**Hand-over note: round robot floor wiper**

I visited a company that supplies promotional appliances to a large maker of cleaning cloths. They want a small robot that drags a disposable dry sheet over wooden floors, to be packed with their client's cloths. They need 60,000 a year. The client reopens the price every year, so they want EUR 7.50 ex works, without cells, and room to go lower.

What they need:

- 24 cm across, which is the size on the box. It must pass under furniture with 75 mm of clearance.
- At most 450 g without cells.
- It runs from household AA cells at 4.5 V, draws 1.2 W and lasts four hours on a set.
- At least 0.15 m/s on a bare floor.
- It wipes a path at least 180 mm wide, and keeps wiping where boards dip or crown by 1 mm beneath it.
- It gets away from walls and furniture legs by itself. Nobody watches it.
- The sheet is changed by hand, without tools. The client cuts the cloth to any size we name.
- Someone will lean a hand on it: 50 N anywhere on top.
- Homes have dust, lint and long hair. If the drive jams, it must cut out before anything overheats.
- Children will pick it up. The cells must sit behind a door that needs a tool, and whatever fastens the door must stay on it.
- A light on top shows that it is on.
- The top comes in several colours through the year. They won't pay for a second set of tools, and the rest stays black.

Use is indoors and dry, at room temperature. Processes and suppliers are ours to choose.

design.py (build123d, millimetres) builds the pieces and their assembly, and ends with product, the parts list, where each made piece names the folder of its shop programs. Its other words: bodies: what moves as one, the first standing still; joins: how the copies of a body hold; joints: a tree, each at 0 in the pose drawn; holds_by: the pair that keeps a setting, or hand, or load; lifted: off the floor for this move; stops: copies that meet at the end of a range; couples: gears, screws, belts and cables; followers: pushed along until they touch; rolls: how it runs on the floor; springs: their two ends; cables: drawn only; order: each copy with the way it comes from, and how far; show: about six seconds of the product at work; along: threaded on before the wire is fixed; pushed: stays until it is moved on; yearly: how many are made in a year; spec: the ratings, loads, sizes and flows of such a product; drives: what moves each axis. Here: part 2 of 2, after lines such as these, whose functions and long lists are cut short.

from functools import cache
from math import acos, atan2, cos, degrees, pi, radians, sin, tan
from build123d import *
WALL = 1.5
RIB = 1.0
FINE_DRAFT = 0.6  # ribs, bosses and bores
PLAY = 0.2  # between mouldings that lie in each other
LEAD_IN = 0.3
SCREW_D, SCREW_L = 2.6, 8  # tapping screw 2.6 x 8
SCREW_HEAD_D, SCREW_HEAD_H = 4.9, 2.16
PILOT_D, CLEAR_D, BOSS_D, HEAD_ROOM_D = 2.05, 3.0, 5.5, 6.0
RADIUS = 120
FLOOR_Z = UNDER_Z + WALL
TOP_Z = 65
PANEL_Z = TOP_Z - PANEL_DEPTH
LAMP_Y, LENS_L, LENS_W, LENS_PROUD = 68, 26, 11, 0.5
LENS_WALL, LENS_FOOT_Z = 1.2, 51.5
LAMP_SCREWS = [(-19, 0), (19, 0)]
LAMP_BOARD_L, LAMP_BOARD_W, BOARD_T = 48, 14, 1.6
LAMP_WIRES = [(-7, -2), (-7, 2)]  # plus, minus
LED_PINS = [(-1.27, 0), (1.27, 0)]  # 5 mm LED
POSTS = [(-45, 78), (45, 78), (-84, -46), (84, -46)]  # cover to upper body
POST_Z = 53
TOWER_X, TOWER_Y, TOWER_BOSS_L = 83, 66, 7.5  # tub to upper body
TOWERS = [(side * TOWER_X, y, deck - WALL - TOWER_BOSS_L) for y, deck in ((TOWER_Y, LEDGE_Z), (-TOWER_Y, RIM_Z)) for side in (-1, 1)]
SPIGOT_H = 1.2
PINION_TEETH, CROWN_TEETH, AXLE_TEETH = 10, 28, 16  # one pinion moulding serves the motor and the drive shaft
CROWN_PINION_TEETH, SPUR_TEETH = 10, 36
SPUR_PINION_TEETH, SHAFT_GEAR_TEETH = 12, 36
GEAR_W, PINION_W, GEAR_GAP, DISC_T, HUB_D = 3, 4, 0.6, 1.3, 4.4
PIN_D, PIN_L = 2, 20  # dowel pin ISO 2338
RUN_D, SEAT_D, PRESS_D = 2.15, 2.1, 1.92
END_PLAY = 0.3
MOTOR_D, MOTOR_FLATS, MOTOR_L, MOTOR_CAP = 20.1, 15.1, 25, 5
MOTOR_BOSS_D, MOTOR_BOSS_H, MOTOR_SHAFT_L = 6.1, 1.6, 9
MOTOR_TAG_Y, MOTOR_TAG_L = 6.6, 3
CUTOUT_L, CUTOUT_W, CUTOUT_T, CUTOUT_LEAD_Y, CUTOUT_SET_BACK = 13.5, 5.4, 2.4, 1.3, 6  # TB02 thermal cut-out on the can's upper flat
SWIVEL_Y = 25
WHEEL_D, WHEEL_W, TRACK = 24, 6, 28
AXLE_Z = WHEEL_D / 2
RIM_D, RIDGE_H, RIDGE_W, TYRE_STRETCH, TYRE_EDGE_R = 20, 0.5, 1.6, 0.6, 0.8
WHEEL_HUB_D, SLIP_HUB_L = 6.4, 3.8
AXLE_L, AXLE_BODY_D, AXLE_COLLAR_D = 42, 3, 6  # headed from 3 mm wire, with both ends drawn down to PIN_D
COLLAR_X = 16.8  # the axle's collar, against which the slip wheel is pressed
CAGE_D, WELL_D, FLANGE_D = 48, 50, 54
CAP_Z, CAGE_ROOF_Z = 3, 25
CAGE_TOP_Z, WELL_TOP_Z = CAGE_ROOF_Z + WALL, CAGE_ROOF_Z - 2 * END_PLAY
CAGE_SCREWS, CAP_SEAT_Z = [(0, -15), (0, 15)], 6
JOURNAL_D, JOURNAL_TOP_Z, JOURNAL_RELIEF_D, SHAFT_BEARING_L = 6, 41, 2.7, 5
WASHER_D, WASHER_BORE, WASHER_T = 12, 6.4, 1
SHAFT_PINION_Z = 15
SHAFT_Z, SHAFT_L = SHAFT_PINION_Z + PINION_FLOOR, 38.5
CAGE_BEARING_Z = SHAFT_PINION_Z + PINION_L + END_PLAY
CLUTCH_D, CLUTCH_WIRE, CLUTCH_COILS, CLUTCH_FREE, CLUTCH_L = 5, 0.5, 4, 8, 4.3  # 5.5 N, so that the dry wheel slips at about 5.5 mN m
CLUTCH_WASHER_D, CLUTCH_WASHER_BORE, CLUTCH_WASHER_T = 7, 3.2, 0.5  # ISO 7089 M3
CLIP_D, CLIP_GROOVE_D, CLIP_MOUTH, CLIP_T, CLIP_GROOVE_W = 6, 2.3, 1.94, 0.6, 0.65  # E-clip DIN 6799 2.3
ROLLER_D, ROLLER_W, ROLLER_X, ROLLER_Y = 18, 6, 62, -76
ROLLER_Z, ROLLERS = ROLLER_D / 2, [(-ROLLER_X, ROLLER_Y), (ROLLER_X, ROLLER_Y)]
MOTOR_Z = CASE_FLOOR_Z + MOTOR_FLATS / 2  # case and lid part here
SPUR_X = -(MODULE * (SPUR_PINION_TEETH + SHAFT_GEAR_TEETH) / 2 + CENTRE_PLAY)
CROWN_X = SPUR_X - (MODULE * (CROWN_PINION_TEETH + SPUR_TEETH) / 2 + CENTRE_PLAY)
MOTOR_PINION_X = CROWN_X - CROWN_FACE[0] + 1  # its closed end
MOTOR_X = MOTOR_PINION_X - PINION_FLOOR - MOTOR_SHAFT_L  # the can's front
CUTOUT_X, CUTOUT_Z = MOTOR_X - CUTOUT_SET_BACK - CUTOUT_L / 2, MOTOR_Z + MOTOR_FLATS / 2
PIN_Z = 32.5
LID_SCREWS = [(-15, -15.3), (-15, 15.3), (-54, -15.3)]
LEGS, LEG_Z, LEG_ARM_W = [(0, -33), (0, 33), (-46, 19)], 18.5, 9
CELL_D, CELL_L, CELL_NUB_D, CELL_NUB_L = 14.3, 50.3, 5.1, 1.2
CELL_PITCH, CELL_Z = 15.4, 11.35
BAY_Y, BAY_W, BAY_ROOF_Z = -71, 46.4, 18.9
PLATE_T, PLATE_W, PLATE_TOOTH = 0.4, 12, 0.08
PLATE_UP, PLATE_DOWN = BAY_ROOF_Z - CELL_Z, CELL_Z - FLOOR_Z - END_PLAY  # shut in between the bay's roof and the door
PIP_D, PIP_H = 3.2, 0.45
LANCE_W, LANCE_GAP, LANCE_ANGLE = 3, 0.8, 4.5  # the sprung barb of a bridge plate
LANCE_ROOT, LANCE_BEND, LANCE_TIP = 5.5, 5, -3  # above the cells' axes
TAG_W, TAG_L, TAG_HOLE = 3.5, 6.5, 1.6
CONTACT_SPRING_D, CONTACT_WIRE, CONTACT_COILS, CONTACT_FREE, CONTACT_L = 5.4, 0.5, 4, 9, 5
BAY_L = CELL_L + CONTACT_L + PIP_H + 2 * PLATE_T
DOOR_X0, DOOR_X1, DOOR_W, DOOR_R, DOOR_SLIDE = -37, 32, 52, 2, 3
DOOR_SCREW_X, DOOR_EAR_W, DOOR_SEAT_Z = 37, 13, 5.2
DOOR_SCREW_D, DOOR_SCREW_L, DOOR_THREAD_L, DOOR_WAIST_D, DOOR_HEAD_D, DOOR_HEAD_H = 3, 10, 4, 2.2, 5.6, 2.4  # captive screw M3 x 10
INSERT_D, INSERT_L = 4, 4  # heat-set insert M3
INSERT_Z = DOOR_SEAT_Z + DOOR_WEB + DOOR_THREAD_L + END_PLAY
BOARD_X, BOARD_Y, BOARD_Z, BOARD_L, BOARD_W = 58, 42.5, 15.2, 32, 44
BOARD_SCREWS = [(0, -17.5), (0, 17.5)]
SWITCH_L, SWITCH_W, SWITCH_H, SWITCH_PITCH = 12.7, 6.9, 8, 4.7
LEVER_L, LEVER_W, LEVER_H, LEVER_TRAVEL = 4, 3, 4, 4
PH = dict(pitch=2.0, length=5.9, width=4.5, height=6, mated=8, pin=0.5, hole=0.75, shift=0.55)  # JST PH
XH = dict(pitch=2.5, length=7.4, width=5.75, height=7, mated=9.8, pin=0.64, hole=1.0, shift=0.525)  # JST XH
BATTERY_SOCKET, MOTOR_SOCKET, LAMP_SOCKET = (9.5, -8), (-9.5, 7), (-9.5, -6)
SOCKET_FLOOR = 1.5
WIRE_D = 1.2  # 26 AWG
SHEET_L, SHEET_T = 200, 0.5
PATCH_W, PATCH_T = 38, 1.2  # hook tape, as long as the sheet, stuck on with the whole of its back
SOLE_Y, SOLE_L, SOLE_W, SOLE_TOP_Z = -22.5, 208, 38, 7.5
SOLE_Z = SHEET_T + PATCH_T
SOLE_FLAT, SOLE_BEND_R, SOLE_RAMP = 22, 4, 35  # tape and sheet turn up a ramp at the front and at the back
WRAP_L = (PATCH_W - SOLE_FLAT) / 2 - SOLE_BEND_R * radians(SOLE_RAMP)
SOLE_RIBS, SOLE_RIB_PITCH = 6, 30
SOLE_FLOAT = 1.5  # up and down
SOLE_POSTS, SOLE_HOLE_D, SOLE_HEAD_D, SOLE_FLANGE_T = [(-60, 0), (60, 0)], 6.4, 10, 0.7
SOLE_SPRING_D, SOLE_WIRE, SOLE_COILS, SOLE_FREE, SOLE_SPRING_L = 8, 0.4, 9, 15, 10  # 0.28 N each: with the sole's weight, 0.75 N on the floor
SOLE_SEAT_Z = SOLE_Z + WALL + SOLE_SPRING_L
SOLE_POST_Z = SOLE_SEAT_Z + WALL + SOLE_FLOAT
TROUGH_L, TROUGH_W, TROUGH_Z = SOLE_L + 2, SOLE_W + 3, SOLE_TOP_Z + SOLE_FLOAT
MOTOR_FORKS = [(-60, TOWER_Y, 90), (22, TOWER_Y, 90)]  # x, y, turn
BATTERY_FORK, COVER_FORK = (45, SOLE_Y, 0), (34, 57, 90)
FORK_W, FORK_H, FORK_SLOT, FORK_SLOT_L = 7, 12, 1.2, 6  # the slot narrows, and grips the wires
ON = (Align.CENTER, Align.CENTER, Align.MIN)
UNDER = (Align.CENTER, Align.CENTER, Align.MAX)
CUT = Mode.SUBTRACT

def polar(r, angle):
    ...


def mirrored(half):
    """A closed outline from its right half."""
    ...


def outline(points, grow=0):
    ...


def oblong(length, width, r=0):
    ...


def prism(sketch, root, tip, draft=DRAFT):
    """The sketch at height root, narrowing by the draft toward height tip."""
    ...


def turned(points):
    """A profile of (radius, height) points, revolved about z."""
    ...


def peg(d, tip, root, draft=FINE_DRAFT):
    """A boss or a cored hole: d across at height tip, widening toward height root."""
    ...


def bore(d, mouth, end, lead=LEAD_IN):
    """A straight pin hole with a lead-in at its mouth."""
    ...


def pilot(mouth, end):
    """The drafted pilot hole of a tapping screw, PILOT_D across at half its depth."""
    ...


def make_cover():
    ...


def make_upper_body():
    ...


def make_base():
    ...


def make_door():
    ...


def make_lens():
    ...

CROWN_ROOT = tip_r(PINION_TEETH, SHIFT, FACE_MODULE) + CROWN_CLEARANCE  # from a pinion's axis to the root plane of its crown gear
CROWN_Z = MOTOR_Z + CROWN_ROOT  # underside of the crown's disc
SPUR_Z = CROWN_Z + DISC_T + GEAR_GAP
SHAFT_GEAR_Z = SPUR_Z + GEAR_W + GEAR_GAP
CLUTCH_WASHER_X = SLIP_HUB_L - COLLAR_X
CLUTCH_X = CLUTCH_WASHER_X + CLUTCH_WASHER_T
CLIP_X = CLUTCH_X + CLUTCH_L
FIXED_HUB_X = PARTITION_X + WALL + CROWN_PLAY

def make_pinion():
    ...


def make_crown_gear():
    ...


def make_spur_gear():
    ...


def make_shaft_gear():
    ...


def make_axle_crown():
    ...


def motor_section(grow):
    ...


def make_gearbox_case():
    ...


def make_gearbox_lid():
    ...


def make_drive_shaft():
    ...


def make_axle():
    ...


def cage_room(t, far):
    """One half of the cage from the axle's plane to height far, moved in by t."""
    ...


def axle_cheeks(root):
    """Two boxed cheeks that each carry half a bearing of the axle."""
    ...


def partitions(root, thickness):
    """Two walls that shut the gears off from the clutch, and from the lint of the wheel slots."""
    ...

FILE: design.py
def make_cage():
    boss_z = CAP_SEAT_Z + WALL
    with BuildPart() as cage:
        add(peg(CAGE_D, AXLE_Z, CAGE_ROOF_Z))
        add(peg(FLANGE_D, CAGE_TOP_Z, CAGE_ROOF_Z))  # hangs on the well when the robot is lifted
        add(cage_room(WALL, CAGE_TOP_Z), mode=CUT)
        add([axle_cheeks(CAGE_ROOF_Z), partitions(CAGE_ROOF_Z, WALL)])
        add([peg(JOURNAL_D, JOURNAL_TOP_Z, CAGE_TOP_Z), peg(JOURNAL_D - 1, CAGE_BEARING_Z, CAGE_ROOF_Z)])
        chamfer(cage.faces().sort_by(Axis.Z)[-1].edges(), LEAD_IN)
        add([bore(RUN_D, CAGE_BEARING_Z, CAGE_TOP_Z, 0.15), peg(JOURNAL_RELIEF_D, CAGE_BEARING_Z + SHAFT_BEARING_L, JOURNAL_TOP_Z)], mode=CUT)
        with Locations(*CAGE_SCREWS):
            add(peg(BOSS_D, boss_z, CAGE_ROOF_Z))
            add([pilot(boss_z, CAGE_TOP_Z), peg(CLEAR_D - PLAY, CAP_SEAT_Z + SCREW_L + 1, CAGE_TOP_Z)], mode=CUT)
    return cage.part


def make_cage_cap():
    with BuildPart() as cap:
        add(cage_room(0, CAP_Z))
        chamfer(cap.faces().sort_by(Axis.Z)[0].edges(), 2 * LEAD_IN)
        add(cage_room(WALL, CAP_Z), mode=CUT)
        add([axle_cheeks(CAP_Z + WALL), partitions(CAP_Z + WALL, RIB + PLAY)])  # thinner, so that only the cage locates the axle
        with BuildSketch(Plane.XY.offset(CAP_Z)):  # wheel slots
            with PolarLocations(TRACK / 2, 2):
                RectangleRounded(WHEEL_W + 1.6, WHEEL_D - 3, 1)
        extrude(amount=WALL, mode=CUT)
        with Locations(*CAGE_SCREWS):  # cups that sink the screw heads and centre the cage's bosses
            add(peg(HEAD_ROOM_D + 2 * WALL - 2 * PLAY, CAP_SEAT_Z + WALL + SPIGOT_H, CAP_Z + WALL))
            add([peg(HEAD_ROOM_D - 2 * PLAY, CAP_SEAT_Z, CAP_Z), peg(CLEAR_D, CAP_SEAT_Z + WALL, CAP_SEAT_Z),
                 peg(BOSS_D + PLAY / 2, CAP_SEAT_Z + WALL, CAP_SEAT_Z + WALL + SPIGOT_H, 15)], mode=CUT)
    return cap.part


def spoked_profile(rim_r, width, hub_d, hole_d, hub_in, hub_out, tread):
    """Hub, central web and rim; tread gives the points of the outside from -z to +z."""
    hub, inside, web, hole = hub_d / 2, rim_r - WALL, WALL / 2, hole_d / 2
    return [(hole + LEAD_IN, -hub_in), (hub, -hub_in), (hub + 0.1, -web), (inside - 0.1, -web), (inside, -width / 2), *tread,
            (inside, width / 2), (inside - 0.1, web), (hub + 0.1, web), (hub, hub_out), (hole + LEAD_IN, hub_out), (hole, hub_out - LEAD_IN), (hole, LEAD_IN - hub_in)]


def tyre_seat(d):
    """The rim with the ridge that keeps the tyre on."""
    r, edge = d / 2, WHEEL_W / 2
    return [(r, -edge), (r, -RIDGE_W / 2 - RIDGE_H), (r + RIDGE_H, -RIDGE_W / 2), (r + RIDGE_H, RIDGE_W / 2), (r, RIDGE_W / 2 + RIDGE_H), (r, edge)]


def make_fixed_wheel():
    with BuildPart() as wheel:
        add(turned(spoked_profile(RIM_D / 2, WHEEL_W, WHEEL_HUB_D, PRESS_D, TRACK / 2 - FIXED_HUB_X, WHEEL_W / 2, tyre_seat(RIM_D))))
    return wheel.part


def make_slip_wheel():
    with BuildPart() as wheel:
        add(turned(spoked_profile(RIM_D / 2, WHEEL_W, WHEEL_HUB_D, AXLE_BODY_D + RUN_D - PIN_D, TRACK / 2 + CLUTCH_WASHER_X, COLLAR_X - TRACK / 2, tyre_seat(RIM_D))))
    return wheel.part


def make_tyre():
    with BuildPart() as tyre:  # drawn a little under the rim's size, since it is stretched on
        add(turned([*tyre_seat(RIM_D - TYRE_STRETCH), (WHEEL_D / 2, WHEEL_W / 2), (WHEEL_D / 2, -WHEEL_W / 2)]))
        fillet(tyre.edges().filter_by(GeomType.CIRCLE).group_by(SortBy.RADIUS)[-1], TYRE_EDGE_R)
    return tyre.part


def make_roller():
    r, edge = ROLLER_D / 2, ROLLER_W / 2 - END_PLAY
    with BuildPart() as roller:
        add(turned(spoked_profile(r, 2 * edge, HUB_D, RUN_D, ROLLER_W / 2, ROLLER_W / 2, [(r - 0.4, -edge), (r - 0.1, 0.6 - edge), (r, 0), (r - 0.1, edge - 0.6), (r - 0.4, edge)])))
    return roller.part


def coil(outer, wire, length):
    with BuildPart() as spring:
        Cylinder(outer / 2, length, align=ON)
        Hole(outer / 2 - wire)
    return spring.part


def make_clutch_spring():
    return coil(CLUTCH_D, CLUTCH_WIRE, CLUTCH_L)


# ---- Battery contacts: x across, y up, the pips toward +z
def plate_outline(width, tag):
    """A plate with a tooth on each edge that bites into its slot."""
    edge = width / 2
    half = [(edge - 0.2, -PLATE_DOWN), (edge - 0.2, -3), (edge + PLATE_TOOTH / 2, -3), (edge + PLATE_TOOTH / 2, 2), (edge - 0.2, 4), (edge - 0.2, PLATE_UP - 1), (edge - 1, PLATE_UP)]
    return mirrored(half + ([(TAG_W / 2, PLATE_UP), (TAG_W / 2, PLATE_UP + TAG_L - 0.8), (TAG_W / 2 - 0.8, PLATE_UP + TAG_L)] if tag else []))


END_PLATE, BRIDGE_PLATE = plate_outline(PLATE_W, True), plate_outline(PLATE_W + CELL_PITCH, False)
END_PIPS, BRIDGE_PIPS = [(0, 0)], [(-CELL_PITCH / 2, 0), (CELL_PITCH / 2, 0)]
END_HOLE, BRIDGE_HOLE = (0, PLATE_UP + TAG_L - 2), (0, -5.4)  # the die pilots the strip in these


def contact_plate(points, pips, hole):
    with BuildPart() as plate:
        extrude(outline(points), PLATE_T, dir=(0, 0, 1))
        with Locations(hole):
            Hole(TAG_HOLE / 2)
        with Locations(*pips):
            add(peg(PIP_D, PLATE_T + PIP_H, PLATE_T, 45))
            add(peg(PIP_D, PIP_H, 0, 45), mode=CUT)
    return plate.part


def make_end_plate():
    return contact_plate(END_PLATE, END_PIPS, END_HOLE)


def make_bridge_plate():
    reach, drop = polar(LANCE_BEND - LANCE_TIP, radians(LANCE_ANGLE))
    back = [(LANCE_ROOT, 0), (LANCE_BEND, 0), (LANCE_BEND - reach, -drop)]
    with BuildPart() as plate:
        add(contact_plate(BRIDGE_PLATE, BRIDGE_PIPS, BRIDGE_HOLE))
        with Locations((0, (LANCE_ROOT + LANCE_TIP - LANCE_GAP) / 2)):
            Box(LANCE_W + 2 * LANCE_GAP, LANCE_ROOT - LANCE_TIP + LANCE_GAP, PLATE_T, align=ON, mode=CUT)
        with BuildSketch(Plane.YZ):  # the barb, set back toward the bay's wall
            add(outline([*back, *((y, z + PLATE_T) for y, z in reversed(back))]))
        extrude(amount=LANCE_W / 2, both=True)
    return plate.part


def make_contact_spring():
    return coil(CONTACT_SPRING_D, CONTACT_WIRE, CONTACT_L)


# ---- Boards
SOCKETS = [(BATTERY_SOCKET, XH), (MOTOR_SOCKET, PH), (LAMP_SOCKET, PH)]
SWITCH_PINS = [(0, k * SWITCH_PITCH) for k in (-1, 0, 1)]
SWITCH_HOLE, LEAD_HOLE, WIRE_HOLE, BOARD_R = 1.6, 0.9, 0.7, 2


def poles(at, kind):
    """The plus and the minus pin of a socket."""
    return [(at[0] + side * kind["pitch"] / 2, at[1]) for side in (-1, 1)]


def make_switch_board():
    with BuildPart() as board:
        extrude(oblong(BOARD_L, BOARD_W, BOARD_R), BOARD_T)
        with Locations(*BOARD_SCREWS):
            Hole(CLEAR_D / 2)
        with Locations(*SWITCH_PINS):
            Hole(SWITCH_HOLE / 2)
        for at, kind in SOCKETS:
            with Locations(*poles(at, kind)):
                Hole(kind["hole"] / 2)
    return board.part


def make_lamp_board():
    with BuildPart() as board:
        extrude(oblong(LAMP_BOARD_L, LAMP_BOARD_W, BOARD_R), BOARD_T)
        with Locations(*LAMP_SCREWS):
            Hole(CLEAR_D / 2)
        with Locations(*LED_PINS):
            Hole(LEAD_HOLE / 2)
        with Locations(*LAMP_WIRES):
            Hole(WIRE_HOLE / 2)
    return board.part


# ---- Sole and sheet
def ski(out, ramp, length):
    """All that lies above the sole's face, moved outward by out, up to where its ramps are ramp long."""
    r, angle = SOLE_BEND_R + out, radians(SOLE_RAMP)
    centre, along, outward = Vector(SOLE_FLAT / 2, SOLE_Z + SOLE_BEND_R), Vector(*polar(ramp, angle)), Vector(*polar(r, angle - pi / 2))
    with BuildPart() as part:
        with BuildSketch(Plane.YZ):
            with BuildLine():
                flat = Line((0, SOLE_Z - out), (SOLE_FLAT / 2, SOLE_Z - out))
                TangentArc(flat @ 1, centre + outward, tangent=(1, 0))
                Polyline(centre + outward, centre + outward + along, centre + along, (0, (centre + along).Y))
                mirror(about=Plane.YZ)
            make_face()
        extrude(amount=length / 2, both=True)
    return part.part


def make_sole():
    with BuildPart() as hollow:
        add(ski(-WALL, SOLE_W, SOLE_L))
        add(prism(oblong(SOLE_L - 2 * WALL, 2 * SOLE_W), SOLE_TOP_Z, SOLE_Z), mode=Mode.INTERSECT)
        with GridLocations(SOLE_RIB_PITCH, 0, SOLE_RIBS, 1):
            add(prism(oblong(RIB + PLAY, 2 * SOLE_W), SOLE_Z, SOLE_TOP_Z, FINE_DRAFT), mode=CUT)
    with BuildPart() as sole:
        add(ski(0, SOLE_W, SOLE_L))
        add(prism(oblong(SOLE_L, SOLE_W), SOLE_TOP_Z, 0), mode=Mode.INTERSECT)
        add(hollow.part, mode=CUT)
        with Locations(*SOLE_POSTS):  # the flanges of the screws in these posts take the pull when a sheet is peeled off
            add(peg(BOSS_D, SOLE_POST_Z, SOLE_Z + WALL))
            add(pilot(SOLE_POST_Z, SOLE_Z + WALL), mode=CUT)
        chamfer([face.outer_wire().edge() for face in sole.faces().group_by(Axis.Z)[-1]], LEAD_IN)
    return sole.part


def make_sole_spring():
    return coil(SOLE_SPRING_D, SOLE_WIRE, SOLE_SPRING_L)


def wrap(out, thickness):
    """A layer that lies over the sole's face and up both its ramps."""
    with BuildPart() as layer:
        add(ski(out + thickness, WRAP_L, SHEET_L))
        add(ski(out, WRAP_L, SHEET_L), mode=CUT)
    return layer.part


def make_sheet():
    return wrap(PATCH_T, SHEET_T)


# ---- Bought parts
def cross_head(shank, head_d, head_h):
    """A pan head with a cross recess, on the profile of its shank."""
    with BuildPart() as screw:
        add(turned([*shank, (head_d / 2, 1.25), (1.65, head_h), (0, head_h)]))
        with PolarLocations(0, 2, angular_range=180):
            add(prism(oblong(2.6, 0.7), head_h, 0.9, 5), mode=CUT)
    return screw.part


TAPPING_SHANK = [(0, -SCREW_L), (0.25, -SCREW_L), (SCREW_D / 2, 0.8 * SCREW_D - SCREW_L), (SCREW_D / 2, 0)]


def make_screw():
    return cross_head([*TAPPING_SHANK, (SCREW_HEAD_D / 2, 0)], SCREW_HEAD_D, SCREW_HEAD_H)


def make_sole_screw():
    flange = [(SOLE_HEAD_D / 2, 0), (SOLE_HEAD_D / 2, SOLE_FLANGE_T), (SCREW_HEAD_D / 2, SOLE_FLANGE_T)]
    return cross_head([*TAPPING_SHANK, *flange], SCREW_HEAD_D, SCREW_HEAD_H)


def make_door_screw():
    r, waist, thread_end = DOOR_SCREW_D / 2, DOOR_WAIST_D / 2, DOOR_THREAD_L - DOOR_SCREW_L
    tip = [(0, -DOOR_SCREW_L), (r - LEAD_IN, -DOOR_SCREW_L), (r, LEAD_IN - DOOR_SCREW_L)]
    return cross_head([*tip, (r, thread_end), (waist, thread_end), (waist, 0), (DOOR_HEAD_D / 2, 0)], DOOR_HEAD_D, DOOR_HEAD_H)


def make_door_insert():
    with BuildPart() as insert:
        Cylinder(INSERT_D / 2, INSERT_L, align=UNDER)
        Hole(DOOR_SCREW_D / 2)
    return insert.part


def make_pin():
    with BuildPart() as pin:
        Cylinder(PIN_D / 2, PIN_L, align=ON)
        chamfer(pin.edges().filter_by(GeomType.CIRCLE), 0.2)
    return pin.part


def washer(outer, hole, thickness):
    with BuildPart() as ring:
        Cylinder(outer / 2, thickness, align=ON)
        Hole(hole / 2)
    return ring.part


def make_thrust_washer():
    return washer(WASHER_D, WASHER_BORE, WASHER_T)


def make_clutch_washer():
    return washer(CLUTCH_WASHER_D, CLUTCH_WASHER_BORE, CLUTCH_WASHER_T)


def make_clutch_clip():
    with BuildPart() as clip:
        with BuildSketch():
            Circle(CLIP_D / 2)
            Circle(CLIP_GROOVE_D / 2, mode=CUT)
            add(outline([(0, -CLIP_MOUTH / 2), (CLIP_D / 2, -CLIP_MOUTH / 2), (CLIP_D / 2, CLIP_MOUTH / 2), (0, CLIP_MOUTH / 2)]), mode=CUT)
        extrude(amount=CLIP_T)
    return clip.part


def make_cell():
    with BuildPart() as cell:
        Cylinder(CELL_D / 2, CELL_L - CELL_NUB_L, align=ON)
        chamfer(cell.edges().filter_by(GeomType.CIRCLE), 0.4)
        Cylinder(CELL_NUB_D / 2, CELL_L, align=ON)
    return cell.part


def make_hook_patch():
    return wrap(0, PATCH_T)


def make_motor():
    with BuildPart() as motor:
        extrude(motor_section(0), MOTOR_CAP - MOTOR_L)
        fillet(motor.faces().sort_by(Axis.Z)[-1].edges(), 0.9)
        extrude(motor_section(-0.5), -MOTOR_L)  # end cap
        Cylinder(MOTOR_BOSS_D / 2, MOTOR_BOSS_H, align=ON)
        Cylinder(PIN_D / 2 + 0.02, 2 * MOTOR_BOSS_H + 2, mode=CUT)
        with Locations((0, 0, -MOTOR_L)):
            Cylinder(MOTOR_BOSS_D / 2, MOTOR_TAG_L / 2, align=UNDER)  # rear bearing
            with Locations((-MOTOR_TAG_Y, 0), (MOTOR_TAG_Y, 0)):
                Box(0.4, 2, MOTOR_TAG_L, align=UNDER)  # terminals
    return motor.part


def make_motor_shaft():
    with BuildPart() as shaft:
        with Locations((0, 0, MOTOR_SHAFT_L)):
            Cylinder(PIN_D / 2, MOTOR_SHAFT_L + MOTOR_BOSS_H + 0.9, align=UNDER)
        chamfer(shaft.edges().group_by(Axis.Z)[-1], 0.2)
    return shaft.part


def make_cutout():
    with BuildPart() as cutout:
        Box(CUTOUT_L, CUTOUT_W, CUTOUT_T, align=ON)
        fillet(cutout.edges().filter_by(Axis.X), 0.5)
    return cutout.part


def make_capacitor():
    """A ceramic disc whose leads lie against the motor's terminals."""
    lead_x, reach = MOTOR_TAG_Y - 0.45, 4
    with BuildPart() as capacitor:
        with Locations((0, 0, -reach)):
            Cylinder(2.5, 2.2, rotation=(90, 0, 0))
        fillet(capacitor.edges().filter_by(GeomType.CIRCLE), 0.8)
        with BuildLine() as leads:
            FilletPolyline((-lead_x, 0, 1), (-lead_x, 0, -reach), (lead_x, 0, -reach), (lead_x, 0, 1), radius=1.5)
        with BuildSketch(Plane(leads.line @ 0, z_dir=leads.line % 0)):
            Circle(0.25)
        sweep()
    return capacitor.part


def make_switch():
    with BuildPart() as body:
        Box(SWITCH_L - 0.4, SWITCH_W - 0.4, SWITCH_H, align=ON)
        with Locations((0, 0, SWITCH_H)):
            Box(SWITCH_L, SWITCH_W, SWITCH_H - 0.8, align=UNDER)  # steel frame
            Box(LEVER_L + LEVER_TRAVEL + 0.2, LEVER_W + 0.2, 2, mode=CUT)
        with Locations(*[(y, x, -1.2) for x, y in SWITCH_PINS]):
            Box(1.2, 0.4, 4)
    return body.part


def make_switch_lever():
    with BuildPart() as lever:
        with Locations((-LEVER_TRAVEL / 2, 0, SWITCH_H + LEVER_H)):
            Box(LEVER_L, LEVER_W, LEVER_H + 0.95, align=UNDER)
    return lever.part


def socket_mouth(kind, grow):
    """The keyed opening of a socket."""
    with BuildSketch(Plane.XY.offset(SOCKET_FLOOR)) as mouth:
        with Locations((0, -kind["shift"])):
            Rectangle(kind["length"] - 1.1 + grow, kind["width"] - 1.1 + grow)
            with Locations((0, kind["width"] / 4)):
                Rectangle(1.2 + grow, kind["width"] / 2)
    return mouth.sketch


def socket(kind):
    with BuildPart() as header:
        with Locations((0, -kind["shift"])):
            Box(kind["length"], kind["width"], kind["height"], align=ON)
        extrude(socket_mouth(kind, 0), kind["height"], mode=CUT)
        with Locations(*poles((0, 0), kind)):
            Box(kind["pin"], kind["pin"], 3.4, align=UNDER)
    return header.part


def plug(kind):
    with BuildPart() as housing:
        extrude(socket_mouth(kind, 0.03), kind["mated"] - SOCKET_FLOOR)
        with Locations((0, -kind["shift"], kind["mated"])):
            Box(kind["length"], kind["width"], 1, align=UNDER)  # grip
        with Locations(*[(x, y, kind["mated"]) for x, y in poles((0, 0), kind)]):
            Box(WIRE_D + 0.2, WIRE_D + 0.2, 3, align=UNDER, mode=CUT)
    return housing.part


def make_battery_socket():
    return socket(XH)


def make_battery_plug():
    return plug(XH)


def make_socket():
    return socket(PH)


def make_plug():
    return plug(PH)


# ---- Places
ALONG_X, AGAINST_X, FLIPPED = (0, 90, 90), (0, -90, -90), (180, 0, 0)  # a piece's z along +x, along -x, and down
BOARD_TOP = BOARD_Z + BOARD_T
LAMP_BOARD_Z = LENS_FOOT_Z - BOARD_T
SPRING_X = BAY_L / 2 - PLATE_T
CAPACITOR_X = MOTOR_X - MOTOR_L - MOTOR_TAG_L


def in_drive(x=0, y=0, z=0, turn=(0, 0, 0)):
    return Location((x, SWIVEL_Y + y, z), turn)


def in_bay(x, row, facing):
    """On the axis of a cell; row counts from the middle one, and facing is +1 toward +x."""
    return Location((x, BAY_Y + row * CELL_PITCH, CELL_Z), ALONG_X if facing > 0 else AGAINST_X)


def on_board(at):
    return Location((BOARD_X + at[0], BOARD_Y + at[1], BOARD_TOP))


ROWS = [(1, 1), (0, -1), (-1, 1)]  # each cell's row, and the way its plus end points

if __name__ == "__main__":
    screw, pin, tyre, roller, cell, pinion = make_screw(), make_pin(), make_tyre(), make_roller(), make_cell(), make_pinion()
    end_plate, bridge_plate, contact_spring, ph_socket, ph_plug = make_end_plate(), make_bridge_plate(), make_contact_spring(), make_socket(), make_plug()
    sole_spring, sole_screw = make_sole_spring(), make_sole_screw()
    switch_place = Location((BOARD_X, BOARD_Y, BOARD_Z), (180, 0, 90))
    assembly = Compound(children=[
        Location() * make_base(),  # Base-1
        Location() * make_upper_body(),  # Upper body-1
        Location() * make_cover(),  # Cover-1
        Location((0, LAMP_Y, LENS_FOOT_Z)) * make_lens(),  # Lens-1
        Location((0, LAMP_Y, LAMP_BOARD_Z)) * make_lamp_board(),  # Lamp board-1
        Location((0, BAY_Y, 0)) * make_door(),  # Battery door-1
        *[in_bay(-way * (SPRING_X - CONTACT_L), row, way) * cell for row, way in ROWS],  # Cell
        *[in_bay(-way * SPRING_X, row, way) * contact_spring for row, way in ROWS],  # Contact spring
        *[in_bay(side * BAY_L / 2, side, -side) * end_plate for side in (1, -1)],  # End contact
        *[in_bay(side * BAY_L / 2, -side / 2, -side) * bridge_plate for side in (-1, 1)],  # Bridge contact
        Location((BOARD_X, BOARD_Y, BOARD_Z)) * make_switch_board(),  # Switch board-1
        switch_place * make_switch(),  # Switch-1
        switch_place * make_switch_lever(),  # Switch lever-1
        on_board(BATTERY_SOCKET) * make_battery_socket(),  # Battery socket-1
        on_board(BATTERY_SOCKET) * make_battery_plug(),  # Battery plug-1
        *[on_board(at) * ph_socket for at in (MOTOR_SOCKET, LAMP_SOCKET)],  # Socket
        *[on_board(at) * ph_plug for at in (MOTOR_SOCKET, LAMP_SOCKET)],  # Plug
        in_drive() * make_gearbox_case(),  # Gearbox case-1
        in_drive() * make_gearbox_lid(),  # Gearbox lid-1
        in_drive(MOTOR_X, 0, MOTOR_Z, ALONG_X) * make_motor(),  # Motor-1
        in_drive(MOTOR_X, 0, MOTOR_Z, ALONG_X) * make_motor_shaft(),  # Motor shaft-1
        in_drive(CAPACITOR_X, 0, MOTOR_Z, ALONG_X) * make_capacitor(),  # Suppression capacitor-1
        in_drive(CUTOUT_X, 0, CUTOUT_Z) * make_cutout(),  # Thermal cut-out-1
        in_drive(MOTOR_PINION_X, 0, MOTOR_Z, (0, -90, 0)) * pinion,  # Motor pinion-1
        *[in_drive(x, 0, PIN_Z) * pin for x in (CROWN_X, SPUR_X)],  # Pin
        in_drive(CROWN_X, 0, CROWN_Z) * make_crown_gear(),  # Crown gear-1
        in_drive(SPUR_X, 0, SPUR_Z) * make_spur_gear(),  # Spur gear-1
        in_drive(z=SHAFT_GEAR_Z) * make_shaft_gear(),  # Shaft gear-1
        in_drive(z=SHAFT_Z) * make_drive_shaft(),  # Drive shaft-1
        in_drive(z=SHAFT_PINION_Z) * pinion,  # Shaft pinion-1
        in_drive(z=CAGE_TOP_Z) * make_thrust_washer(),  # Thrust washer-1
        in_drive() * make_cage(),  # Cage-1
        in_drive() * make_cage_cap(),  # Cage cap-1
        in_drive(AXLE_L / 2, 0, AXLE_Z, AGAINST_X) * make_axle(),  # Axle-1
        in_drive(CROWN_ROOT, 0, AXLE_Z, ALONG_X) * make_axle_crown(),  # Axle crown gear-1
        in_drive(CLUTCH_X, 0, AXLE_Z, ALONG_X) * make_clutch_spring(),  # Clutch spring-1
        in_drive(CLUTCH_WASHER_X, 0, AXLE_Z, ALONG_X) * make_clutch_washer(),  # Clutch washer-1
        in_drive(CLIP_X, 0, AXLE_Z, ALONG_X) * make_clutch_clip(),  # Clutch clip-1
        in_drive(TRACK / 2, 0, AXLE_Z, ALONG_X) * make_fixed_wheel(),  # Fixed wheel-1
        in_drive(-TRACK / 2, 0, AXLE_Z, AGAINST_X) * make_slip_wheel(),  # Slip wheel-1
        *[in_drive(side * TRACK / 2, 0, AXLE_Z, ALONG_X) * tyre for side in (1, -1)],  # Tyre
        *[Location((x, y, ROLLER_Z), ALONG_X) * roller for x, y in ROLLERS],  # Roller
        *[Location((x - PIN_L / 2, y, ROLLER_Z), ALONG_X) * pin for x, y in ROLLERS],  # Pin
        Location((0, SOLE_Y, 0)) * make_sole(),  # Sole-1
        *[Location((x, SOLE_Y + y, SOLE_Z + WALL)) * sole_spring for x, y in SOLE_POSTS],  # Sole spring
        *[Location((x, SOLE_Y + y, SOLE_POST_Z)) * sole_screw for x, y in SOLE_POSTS],  # Sole screw
        Location((0, SOLE_Y, 0)) * make_hook_patch(),  # Hook patch-1
        Location((0, SOLE_Y, 0)) * make_sheet(),  # Cleaning sheet-1
        *[Location((x, y, z - WALL), FLIPPED) * screw for x, y, z in TOWERS],  # Shell screw
        *[Location((x, y, POST_Z - WALL), FLIPPED) * screw for x, y in POSTS],  # Cover screw
        *[Location((x, LAMP_Y + y, LAMP_BOARD_Z), FLIPPED) * screw for x, y in LAMP_SCREWS],  # Board screw
        *[on_board(at) * screw for at in BOARD_SCREWS],  # Board screw
        *[in_drive(x, y, MOTOR_Z + WALL) * screw for x, y in LID_SCREWS],  # Lid screw
        *[in_drive(x, y, LEG_Z + WALL) * screw for x, y in LEGS],  # Drive screw
        *[in_drive(x, y, CAP_SEAT_Z, FLIPPED) * screw for x, y in CAGE_SCREWS],  # Cap screw
        Location((DOOR_SCREW_X, BAY_Y, DOOR_SEAT_Z), FLIPPED) * make_door_screw(),  # Door screw-1
        Location((DOOR_SCREW_X, BAY_Y, INSERT_Z), FLIPPED) * make_door_insert(),  # Door insert-1
    ])

X, Y, UP, DOWN, BACK_X, BACK_Y = [1, 0, 0], [0, 1, 0], [0, 0, 1], [0, 0, -1], [-1, 0, 0], [0, -1, 0]
BLACK, NATURAL, ACETAL = "#262626 plastic", "#ece8dc plastic", "acetal (POM)"
SCREW = {"bought": f"TAPPING {SCREW_D}x{SCREW_L}"}
MOTOR = "small brushed DC motor 130, 6 V, 12500 rpm"
RUN = 4 * 360 * AXLE_TEETH / PINION_TEETH  # the shaft's angle for four turns of the wheels
SWITCH = "slide switch SPDT, 12.7 x 6.9, 4 mm travel, lever 4"


def made(folder, material, finish):
    return {"folder": folder, "material": material, "finish": finish}


def bought(name, material, finish, grams):
    return {"bought": name, "material": material, "finish": finish, "grams": grams}


def threaded(d, pitch, start, end):
    return {"threads": [{"male": True, "d": d, "pitch": pitch, "from": [0, 0, start], "to": [0, 0, end]}]}


def named(piece, count, first=1):
    return [f"{piece}-{k}" for k in range(first, first + count)]


def put(copies, way=None, travel=0):
    step = {"put": [copies] if isinstance(copies, str) else copies}
    return {**step, "from": way, "travel": travel} if way else step


def group(name, *steps):
    return {"group": name, "steps": list(steps)}


def hinge(name, on, moves, at, axis, **more):
    return {"name": name, "type": "hinge", "on": on, "moves": moves, "at": at, "axis": axis, **more}


def wire(colour, start, start_way, points, end, end_way):
    return {"d": WIRE_D, "finish": f"{colour} plastic", "through": [["body", start, start_way], *(["body", at, way] for at, way in points), ["body", end, end_way]]}


def plug_pole(at, kind, pole):
    x, y = poles(at, kind)[pole]
    return [BOARD_X + x, BOARD_Y + y, BOARD_TOP + kind["mated"] - 1]


def fork_seat(pole):
    """How far above a fork's root the wire of that pole lies."""
    return FORK_H - FORK_SLOT_L + 1 + pole * (WIRE_D + 0.2)


def battery_wire(pole, colour):
    """From its contact's tag through the fork on the trough to its plug."""
    side, plug = 1 - 2 * pole, plug_pole(BATTERY_SOCKET, XH, pole)
    tag = [side * (BAY_L / 2 - PLATE_T / 2), BAY_Y + side * CELL_PITCH, CELL_Z + PLATE_UP + TAG_L]
    arch = [([tag[0] + 8, tag[1] + 2, 33], [1, 0.3, 0]), ([32, BAY_Y + 2, 31], [1, 0.5, -0.1])] if pole else [([tag[0] + 5, tag[1] + 6, 32], [1, 1, 0])]
    points = [*arch, ([*BATTERY_FORK[:2], TROUGH_Z + WALL + fork_seat(pole)], Y), ([plug[0] - 4, plug[1] - 14, 35], [0.4, 1, 0.3])]
    return wire(colour, tag, UP, points, plug, DOWN)


def motor_tag(pole):
    return [CAPACITOR_X, SWIVEL_Y + (2 * pole - 1) * MOTOR_TAG_Y, MOTOR_Z]


def cutout_lead(side):
    return [CUTOUT_X - CUTOUT_L / 2, SWIVEL_Y + side * CUTOUT_LEAD_Y, CUTOUT_Z + CUTOUT_T / 2]


def past_tail(at):
    return [CAPACITOR_X - 2, *at[1:]], BACK_X


def motor_wire(pole, colour):
    """Down through both floor forks to its plug: the plus wire from the thermal cut-out, the minus wire from the motor."""
    start, plug, low = motor_tag(1) if pole else cutout_lead(1), plug_pole(MOTOR_SOCKET, PH, pole), FLOOR_Z + fork_seat(1 - pole)
    points = [past_tail(start), ([CAPACITOR_X - 16 + 3 * pole, SWIVEL_Y + 18, start[2] - 10], [0.1, 1, -0.9]), *(([x, y, low], X) for x, y, _ in MOTOR_FORKS),
              ([36, TOWER_Y - 3, 22 - 2 * pole], [0.4, -0.3, 1]), ([plug[0] - 4, plug[1] + 5, 33 + 2 * pole], [1, -1, 0])]
    return wire(colour, start, BACK_X, points, plug, DOWN)


def cutout_link():
    """The cut-out's other lead, round to the motor's plus terminal."""
    start, end = cutout_lead(-1), motor_tag(0)
    turn = [CAPACITOR_X - 10, (start[1] + end[1]) / 2, (start[2] + end[2]) / 2]
    return wire("red", start, BACK_X, [past_tail(start), (turn, [0, end[1] - start[1], end[2] - start[2]])], end, X)


def lamp_wire(pole, colour):
    """From its plug round a slack loop to the cover's fork, and to the lamp board."""
    plug, (x, y), lift = plug_pole(LAMP_SOCKET, PH, pole), LAMP_WIRES[pole], pole * (WIRE_D + 0.2)
    high = PANEL_Z - WALL - fork_seat(pole)
    points = [([plug[0], plug[1] - 14, 40], BACK_Y), ([70, -12 + lift, 43], X), ([90 - lift, 18, 46], Y), ([62, 50, high - 2], [-1, 0.6, 0.2]),
              ([*COVER_FORK[:2], high], BACK_X), ([6, COVER_FORK[1] + 4, 40 - lift], [-1, 0.4, -0.2])]
    return wire(colour, plug, UP, points, [x, LAMP_Y + y, LAMP_BOARD_Z], UP)

product = {
    "name": "Round floor wiping robot, bump-and-go, 24 cm",
    "yearly": 60000,
    "pieces": {
        "Base": made("base", "ABS", BLACK),
        "Upper body": made("upper_body", "ABS", BLACK),
        "Cover": made("cover", "ABS", "#f2f2f2 plastic"),
        "Lens": made("lens", "PS", "#2a9fe6 translucent plastic"),
        "Battery door": made("door", "ABS", BLACK),
        "Gearbox case": made("gearbox_case", "ABS", NATURAL),
        "Gearbox lid": made("gearbox_lid", ACETAL, NATURAL),
        "Motor pinion": made("pinion", ACETAL, NATURAL),
        "Crown gear": made("crown_gear", "PA6", NATURAL),
        "Spur gear": made("spur_gear", ACETAL, NATURAL),
        "Shaft gear": made("shaft_gear", ACETAL, NATURAL),
        "Shaft pinion": made("pinion", ACETAL, NATURAL),
        "Axle crown gear": made("axle_crown", "PA6", NATURAL),
        "Drive shaft": made("drive_shaft", "cold-heading steel C10C", "nickel"),
        "Axle": made("axle", "cold-heading steel C10C", "nickel"),
        "Cage": made("cage", ACETAL, BLACK),
        "Cage cap": made("cage_cap", ACETAL, BLACK),
        "Fixed wheel": made("fixed_wheel", ACETAL, BLACK),
        "Slip wheel": made("slip_wheel", ACETAL, NATURAL),
        "Tyre": made("tyre", "TPE", "grey rubber"),
        "Clutch spring": made("clutch_spring", "stainless steel 304", "steel"),
        "Roller": made("roller", ACETAL, BLACK),
        "End contact": made("end_plate", "spring steel", "nickel"),
        "Bridge contact": made("bridge_plate", "spring steel", "nickel"),
        "Contact spring": made("contact_spring", "spring steel", "nickel"),
        "Switch board": made("switch_board", "FR4", "green"),
        "Lamp board": made("lamp_board", "FR4", "green"),
        "Sole": made("sole", "ABS", BLACK),
        "Sole spring": made("sole_spring", "stainless steel 304", "steel"),
        "Cleaning sheet": made("sheet", "fabric", "white fabric"),
        "Motor": bought(MOTOR, "steel", "zinc steel", 16.6),
        "Motor shaft": bought(MOTOR, "steel", "steel", 0.27),
        "Suppression capacitor": bought("ceramic disc capacitor 100 nF 50 V", "ceramic", "#d08a3c plastic", 0.15),
        "Thermal cut-out": bought("bimetal thermal protector TB02, opens at 60 C, resets itself, 2 A", "PBT-GF30", "white plastic", 0.5),
        "Switch": bought(SWITCH, "zinc steel", "zinc steel", 1.54),
        "Switch lever": bought(SWITCH, "pom", "black plastic", 0.3),
        "Battery socket": bought("JST B2B-XH-A socket, 2 poles, 3 A", "PA6", "white plastic", 0.25),
        "Battery plug": bought("JST XHP-2 plug, 2 poles, 3 A", "PA6", "white plastic", 0.25),
        "Socket": bought("JST B2B-PH-K socket, 2 poles, 2 A", "PA6", "white plastic", 0.15),
        "Plug": bought("JST PHR-2 plug, 2 poles, 2 A", "PA6", "white plastic", 0.15),
        "Cell": {"bought": "CELL AA"},
        "Clutch washer": {"bought": "ISO7089 M3"},
        "Clutch clip": {"bought": f"DIN6799 {CLIP_GROOVE_D}"},
        "Pin": {"bought": f"ISO2338 {PIN_D}x{PIN_L}"},
        "Thrust washer": bought("plastic washer M6, 6.4 x 12 x 1, thin, nylon", "PA6", "white plastic", 0.1),
        "Hook patch": bought(f"self-adhesive hook tape {PATCH_W} x {SHEET_L}", "PA6", "black fabric", 3.3),
        **{f"{where} screw": SCREW for where in ("Shell", "Cover", "Board", "Lid", "Drive", "Cap")},
        "Sole screw": {**bought(f"washer-head tapping screw {SCREW_D} x {SCREW_L}, flange {SOLE_HEAD_D}", "steel", "zinc steel", 0.9), **threaded(SCREW_D, -1.17, 0, -SCREW_L)},
        "Door screw": {**bought(f"captive pan head screw M{DOOR_SCREW_D} x {DOOR_SCREW_L}, relieved shank", "steel", "zinc steel", 0.75),
                       **threaded(DOOR_SCREW_D, 0.5, DOOR_THREAD_L - DOOR_SCREW_L, -DOOR_SCREW_L)},
        "Door insert": {"bought": f"INSERT M{DOOR_SCREW_D}x{INSERT_L}"},
    },
    "bodies": {
        "body": ["Base-1"],
        "rotor": ["Motor shaft-1", "Motor pinion-1"],
        "crown gear": ["Crown gear-1"],
        "spur gear": ["Spur gear-1"],
        "shaft": ["Drive shaft-1", "Shaft gear-1", "Shaft pinion-1"],
        "cage": ["Cage-1", "Cage cap-1", *named("Cap screw", 2)],
        "axle": ["Axle-1", "Axle crown gear-1", "Fixed wheel-1", "Tyre-1", "Clutch spring-1", "Clutch washer-1", "Clutch clip-1"],
        "slip wheel": ["Slip wheel-1", "Tyre-2"],
        "left roller": ["Roller-1"],
        "right roller": ["Roller-2"],
        "lever": ["Switch lever-1"],
        "sole": ["Sole-1", *named("Sole screw", 2), "Hook patch-1", "Cleaning sheet-1"],
    },
    "joins": [  # the two gear pins are shut in between case and lid
        ["Motor pinion-1", "Motor shaft-1", "press"], ["Shaft gear-1", "Drive shaft-1", "press"], ["Shaft pinion-1", "Drive shaft-1", "press"],
        ["Axle crown gear-1", "Axle-1", "press"], ["Fixed wheel-1", "Axle-1", "press"], ["Clutch clip-1", "Axle-1", "snap"],
        ["Tyre-1", "Fixed wheel-1", "press"], ["Tyre-2", "Slip wheel-1", "press"],  # stretched over the rim's ridge
        ["Pin-3", "Base-1", "snap"], ["Pin-4", "Base-1", "snap"],
        *[[plate, "Base-1", "press"] for plate in named("End contact", 2)], *[[plate, "Base-1", "snap"] for plate in named("Bridge contact", 2)],
        ["Contact spring-1", "Bridge contact-1", "solder"], ["Contact spring-2", "Bridge contact-2", "solder"], ["Contact spring-3", "End contact-2", "solder"],
        ["Suppression capacitor-1", "Motor-1", "solder"], ["Thermal cut-out-1", "Motor-1", "glue"],
        ["Door insert-1", "Base-1", "press"],  # pressed in hot
        *[[part, "Switch board-1", "solder"] for part in ("Switch-1", "Battery socket-1", *named("Socket", 2))],
        ["Battery plug-1", "Battery socket-1", "press"], ["Plug-1", "Socket-1", "press"], ["Plug-2", "Socket-2", "press"],  # friction locks, unplugged by hand
        ["Hook patch-1", "Sole-1", "glue"],
        ["Cleaning sheet-1", "Hook patch-1", "linked"],  # hook and loop, peeled off by hand
    ],
    "joints": [
        hinge("swivel", "body", "cage", [0, SWIVEL_Y, CAGE_TOP_Z], UP),
        hinge("wheel axle", "cage", "axle", [0, SWIVEL_Y, AXLE_Z], BACK_X),
        hinge("slip wheel", "cage", "slip wheel", [-TRACK / 2, SWIVEL_Y, AXLE_Z], BACK_X, holds_by=["Clutch washer-1", "Slip wheel-1"]),  # it runs on the axle, not in the cage
        hinge("drive shaft", "body", "shaft", [0, SWIVEL_Y, JOURNAL_TOP_Z], UP),
        hinge("spur gear", "body", "spur gear", [SPUR_X, SWIVEL_Y, SPUR_Z], UP),
        hinge("crown gear", "body", "crown gear", [CROWN_X, SWIVEL_Y, CROWN_Z], UP),
        hinge("motor", "body", "rotor", [MOTOR_X, SWIVEL_Y, MOTOR_Z], X),
        hinge("left roller", "body", "left roller", [*ROLLERS[0], ROLLER_Z], BACK_X),
        hinge("right roller", "body", "right roller", [*ROLLERS[1], ROLLER_Z], BACK_X),
        {"name": "switch", "type": "slide", "on": "body", "moves": "lever", "at": [BOARD_X, BOARD_Y, BOARD_Z - SWITCH_H], "axis": [0, -1, 0], "range": [0, LEVER_TRAVEL]},
        {"name": "sole", "type": "slide", "on": "body", "moves": "sole", "at": [0, SOLE_Y, SOLE_SEAT_Z], "axis": UP, "range": [-SOLE_FLOAT, SOLE_FLOAT],
         "holds_by": "load", "lifted": True},  # it rides on the floor, and drops onto its screws when the robot is picked up
    ],
    "stops": [
        *[{"joint": "switch", "at": end, "between": ["Switch lever-1", "Switch-1"]} for end in (0, LEVER_TRAVEL)],
        {"joint": "sole", "at": -SOLE_FLOAT, "between": ["Sole screw-1", "Base-1"]}, {"joint": "sole", "at": SOLE_FLOAT, "between": ["Sole-1", "Base-1"]},
    ],
    "springs": [{"copy": copy, "from": ["body", [x, SOLE_Y + y, SOLE_SEAT_Z]], "to": ["sole", [x, SOLE_Y + y, SOLE_Z + WALL]]}
                for copy, (x, y) in zip(named("Sole spring", 2), SOLE_POSTS)],
    "followers": [{"joint": "wheel axle", "between": ["Axle crown gear-1", "Shaft pinion-1"], "pushed": True}],
    "couples": [
        {"follows": "spur gear", "drive": "drive shaft", "ratio": -SHAFT_GEAR_TEETH / SPUR_PINION_TEETH, "between": ["Spur gear-1", "Shaft gear-1"]},
        {"follows": "crown gear", "drive": "spur gear", "ratio": -SPUR_TEETH / CROWN_PINION_TEETH, "between": ["Crown gear-1", "Spur gear-1"]},
        {"follows": "motor", "drive": "crown gear", "ratio": CROWN_TEETH / PINION_TEETH, "between": ["Motor pinion-1", "Crown gear-1"]},
    ],
    # The motor is rated 0.7 mN m and, behind the cells' and the fuse's resistance, stalls at 2 mN m; 30:1 at 70% brings that to the drive shaft.
    # the fixed wheel is on the crown's side, so that its push and the shaft's torque turn the cage the same way.
    "drives": [{"joint": "drive shaft", "by": ["Motor-1", "Motor shaft-1"], "rated": 0.0147, "peak": 0.041, "speed": 1600}],
    "rolls": {"along": Y, "wheels": [["wheel axle", "Tyre-1"], ["slip wheel", "Tyre-2"], ["left roller", "Roller-1"], ["right roller", "Roller-2"]], "driven_by": "wheel axle"},
    # Supply: one rail of 4.5 V from three AA cells, 0.2 A running and 0.6 A stalled, by the red and black bay wires to socket J1 of the switch board.
    # There the resettable fuse F1 (holds 0.35 A, trips at 0.75 A), which guards against a short, and the switch SW1, which is the only stop, feed J2 and J3.
    # Motor: on J2 by its own red and black pair, with no driver. The red wire runs through the thermal cut-out on the can, which opens at 60 C
    # and so ends a stall at any state of the cells. Lamp: on J3 by the blue and white pair, 9 mA through R1 on the lamp board.
    "cables": [
        battery_wire(0, "red"), battery_wire(1, "black"), motor_wire(0, "red"), cutout_link(), motor_wire(1, "black"), lamp_wire(0, "blue"), lamp_wire(1, "white"),
    ],
    # The gearbox and the swivel are greased. Inside the cage nothing is: its gears are acetal on nylon, and run dry like the clutch.
    "order": [  # wires are soldered to motor, contacts and lamp board and pressed into their forks on the way
        group("fixed wheel", put("Fixed wheel-1"), put("Tyre-1", X, 10)),
        group("slip wheel", put("Slip wheel-1"), put("Tyre-2", BACK_X, 10)),
        group("axle", put("Axle-1"), put("@slip wheel", X, 42), put("Clutch washer-1", X, 38), put("Clutch spring-1", X, 38), put("Clutch clip-1", BACK_Y, 8),
              put("Axle crown gear-1", X, 22), put("@fixed wheel", X, 16)),
        group("motor", put(["Motor-1", "Motor shaft-1"]), put("Motor pinion-1", X, 8), put("Suppression capacitor-1", BACK_X, 6), put("Thermal cut-out-1", UP, 6)),
        group("shaft", put("Drive shaft-1"), put("Shaft gear-1", UP, 15)),  # pressed home with the collar on an anvil
        # Built upright, with the open cage in a nest under its flange. The pinion is pressed on from below, against an anvil on the
        # shaft's top end, so that no press bears on the cage. With its lid on, the drive is turned over for the axle and the cap
        group("drive", put("Cage-1"), put("Thrust washer-1", UP, 32), put("Gearbox case-1", UP, 42), put(named("Pin", 2), UP, 25), put("@motor", UP, 28),
              put("Crown gear-1", UP, 22), put("Spur gear-1", UP, 15), put("@shaft", UP, 42), put("Shaft pinion-1", DOWN, 15),
              put("Gearbox lid-1", UP, 20), put(named("Lid screw", 3), UP, 25),
              put("@axle", DOWN, 20), put("Cage cap-1", DOWN, 15), put(named("Cap screw", 2), DOWN, 16)),
        group("sole", put("Sole-1"), put("Hook patch-1", DOWN, 10), put(named("Sole spring", 2), UP, 18)),
        group("switch board", put("Switch board-1"), put(["Switch-1", "Switch lever-1"], DOWN, 6), put(["Battery socket-1", *named("Socket", 2)], UP, 6)),
        group("minus contact", put("End contact-2"), put("Contact spring-3", X, 5)),
        group("left bridge", put("Bridge contact-1"), put("Contact spring-1", X, 5)),
        group("right bridge", put("Bridge contact-2"), put("Contact spring-2", BACK_X, 5)),
        group("left roller", put("Roller-1"), put("Pin-3", X, 20)),
        group("right roller", put("Roller-2"), put("Pin-4", X, 20)),
        group("top", put("Cover-1"), put("Lens-1", DOWN, 15), put("Lamp board-1", DOWN, 10), put(named("Board screw", 2), DOWN, 12),
              put("Upper body-1", DOWN, 15), put(named("Cover screw", 4), DOWN, 20)),
        put("Base-1"),
        put("End contact-1", DOWN, 28), put("@minus contact", DOWN, 28), put("@left bridge", DOWN, 22), put("@right bridge", DOWN, 22),
        put("@left roller", DOWN, 22), put("@right roller", DOWN, 22), put("Door insert-1", DOWN, 16),
        put("@sole", DOWN, 20), put(named("Sole screw", 2), UP, 50),  # the tub is turned upright and set down on the sole
        put("@switch board", UP, 55), put(named("Board screw", 2, 3), UP, 50),
        put("@drive", UP, 58), put(named("Drive screw", 3), UP, 55),
        put(["Battery plug-1", *named("Plug", 2)], UP, 40),
        put("@top", UP, 20), put(named("Shell screw", 4), DOWN, 60),
        put(named("Cell", 3), DOWN, 22),
        {"put": ["Battery door-1"], "path": [[DOOR_SLIDE, 0, 0], [0, 0, -10]]}, put("Door screw-1", DOWN, 16),
        put("Cleaning sheet-1", DOWN, 8),
    ],
    "show": [
        {"light": True, "seconds": 0.5},
        {"move": {"drive shaft": RUN}, "seconds": 1.7, "steady": True},
        {"move": {"drive shaft": RUN + 360, "swivel": 360}, "seconds": 1.5},
        {"move": {"drive shaft": 2 * RUN + 360}, "seconds": 1.7, "steady": True},
        {"move": {"switch": LEVER_TRAVEL}, "seconds": 0.4},
        {"light": False, "seconds": 0.2},
    ],
    "spec": {"size": [2 * RADIUS, 2 * RADIUS, TOP_Z], "grams": 380, "volts": 4.5, "watts": 1.2, "run_hours": 4},
}
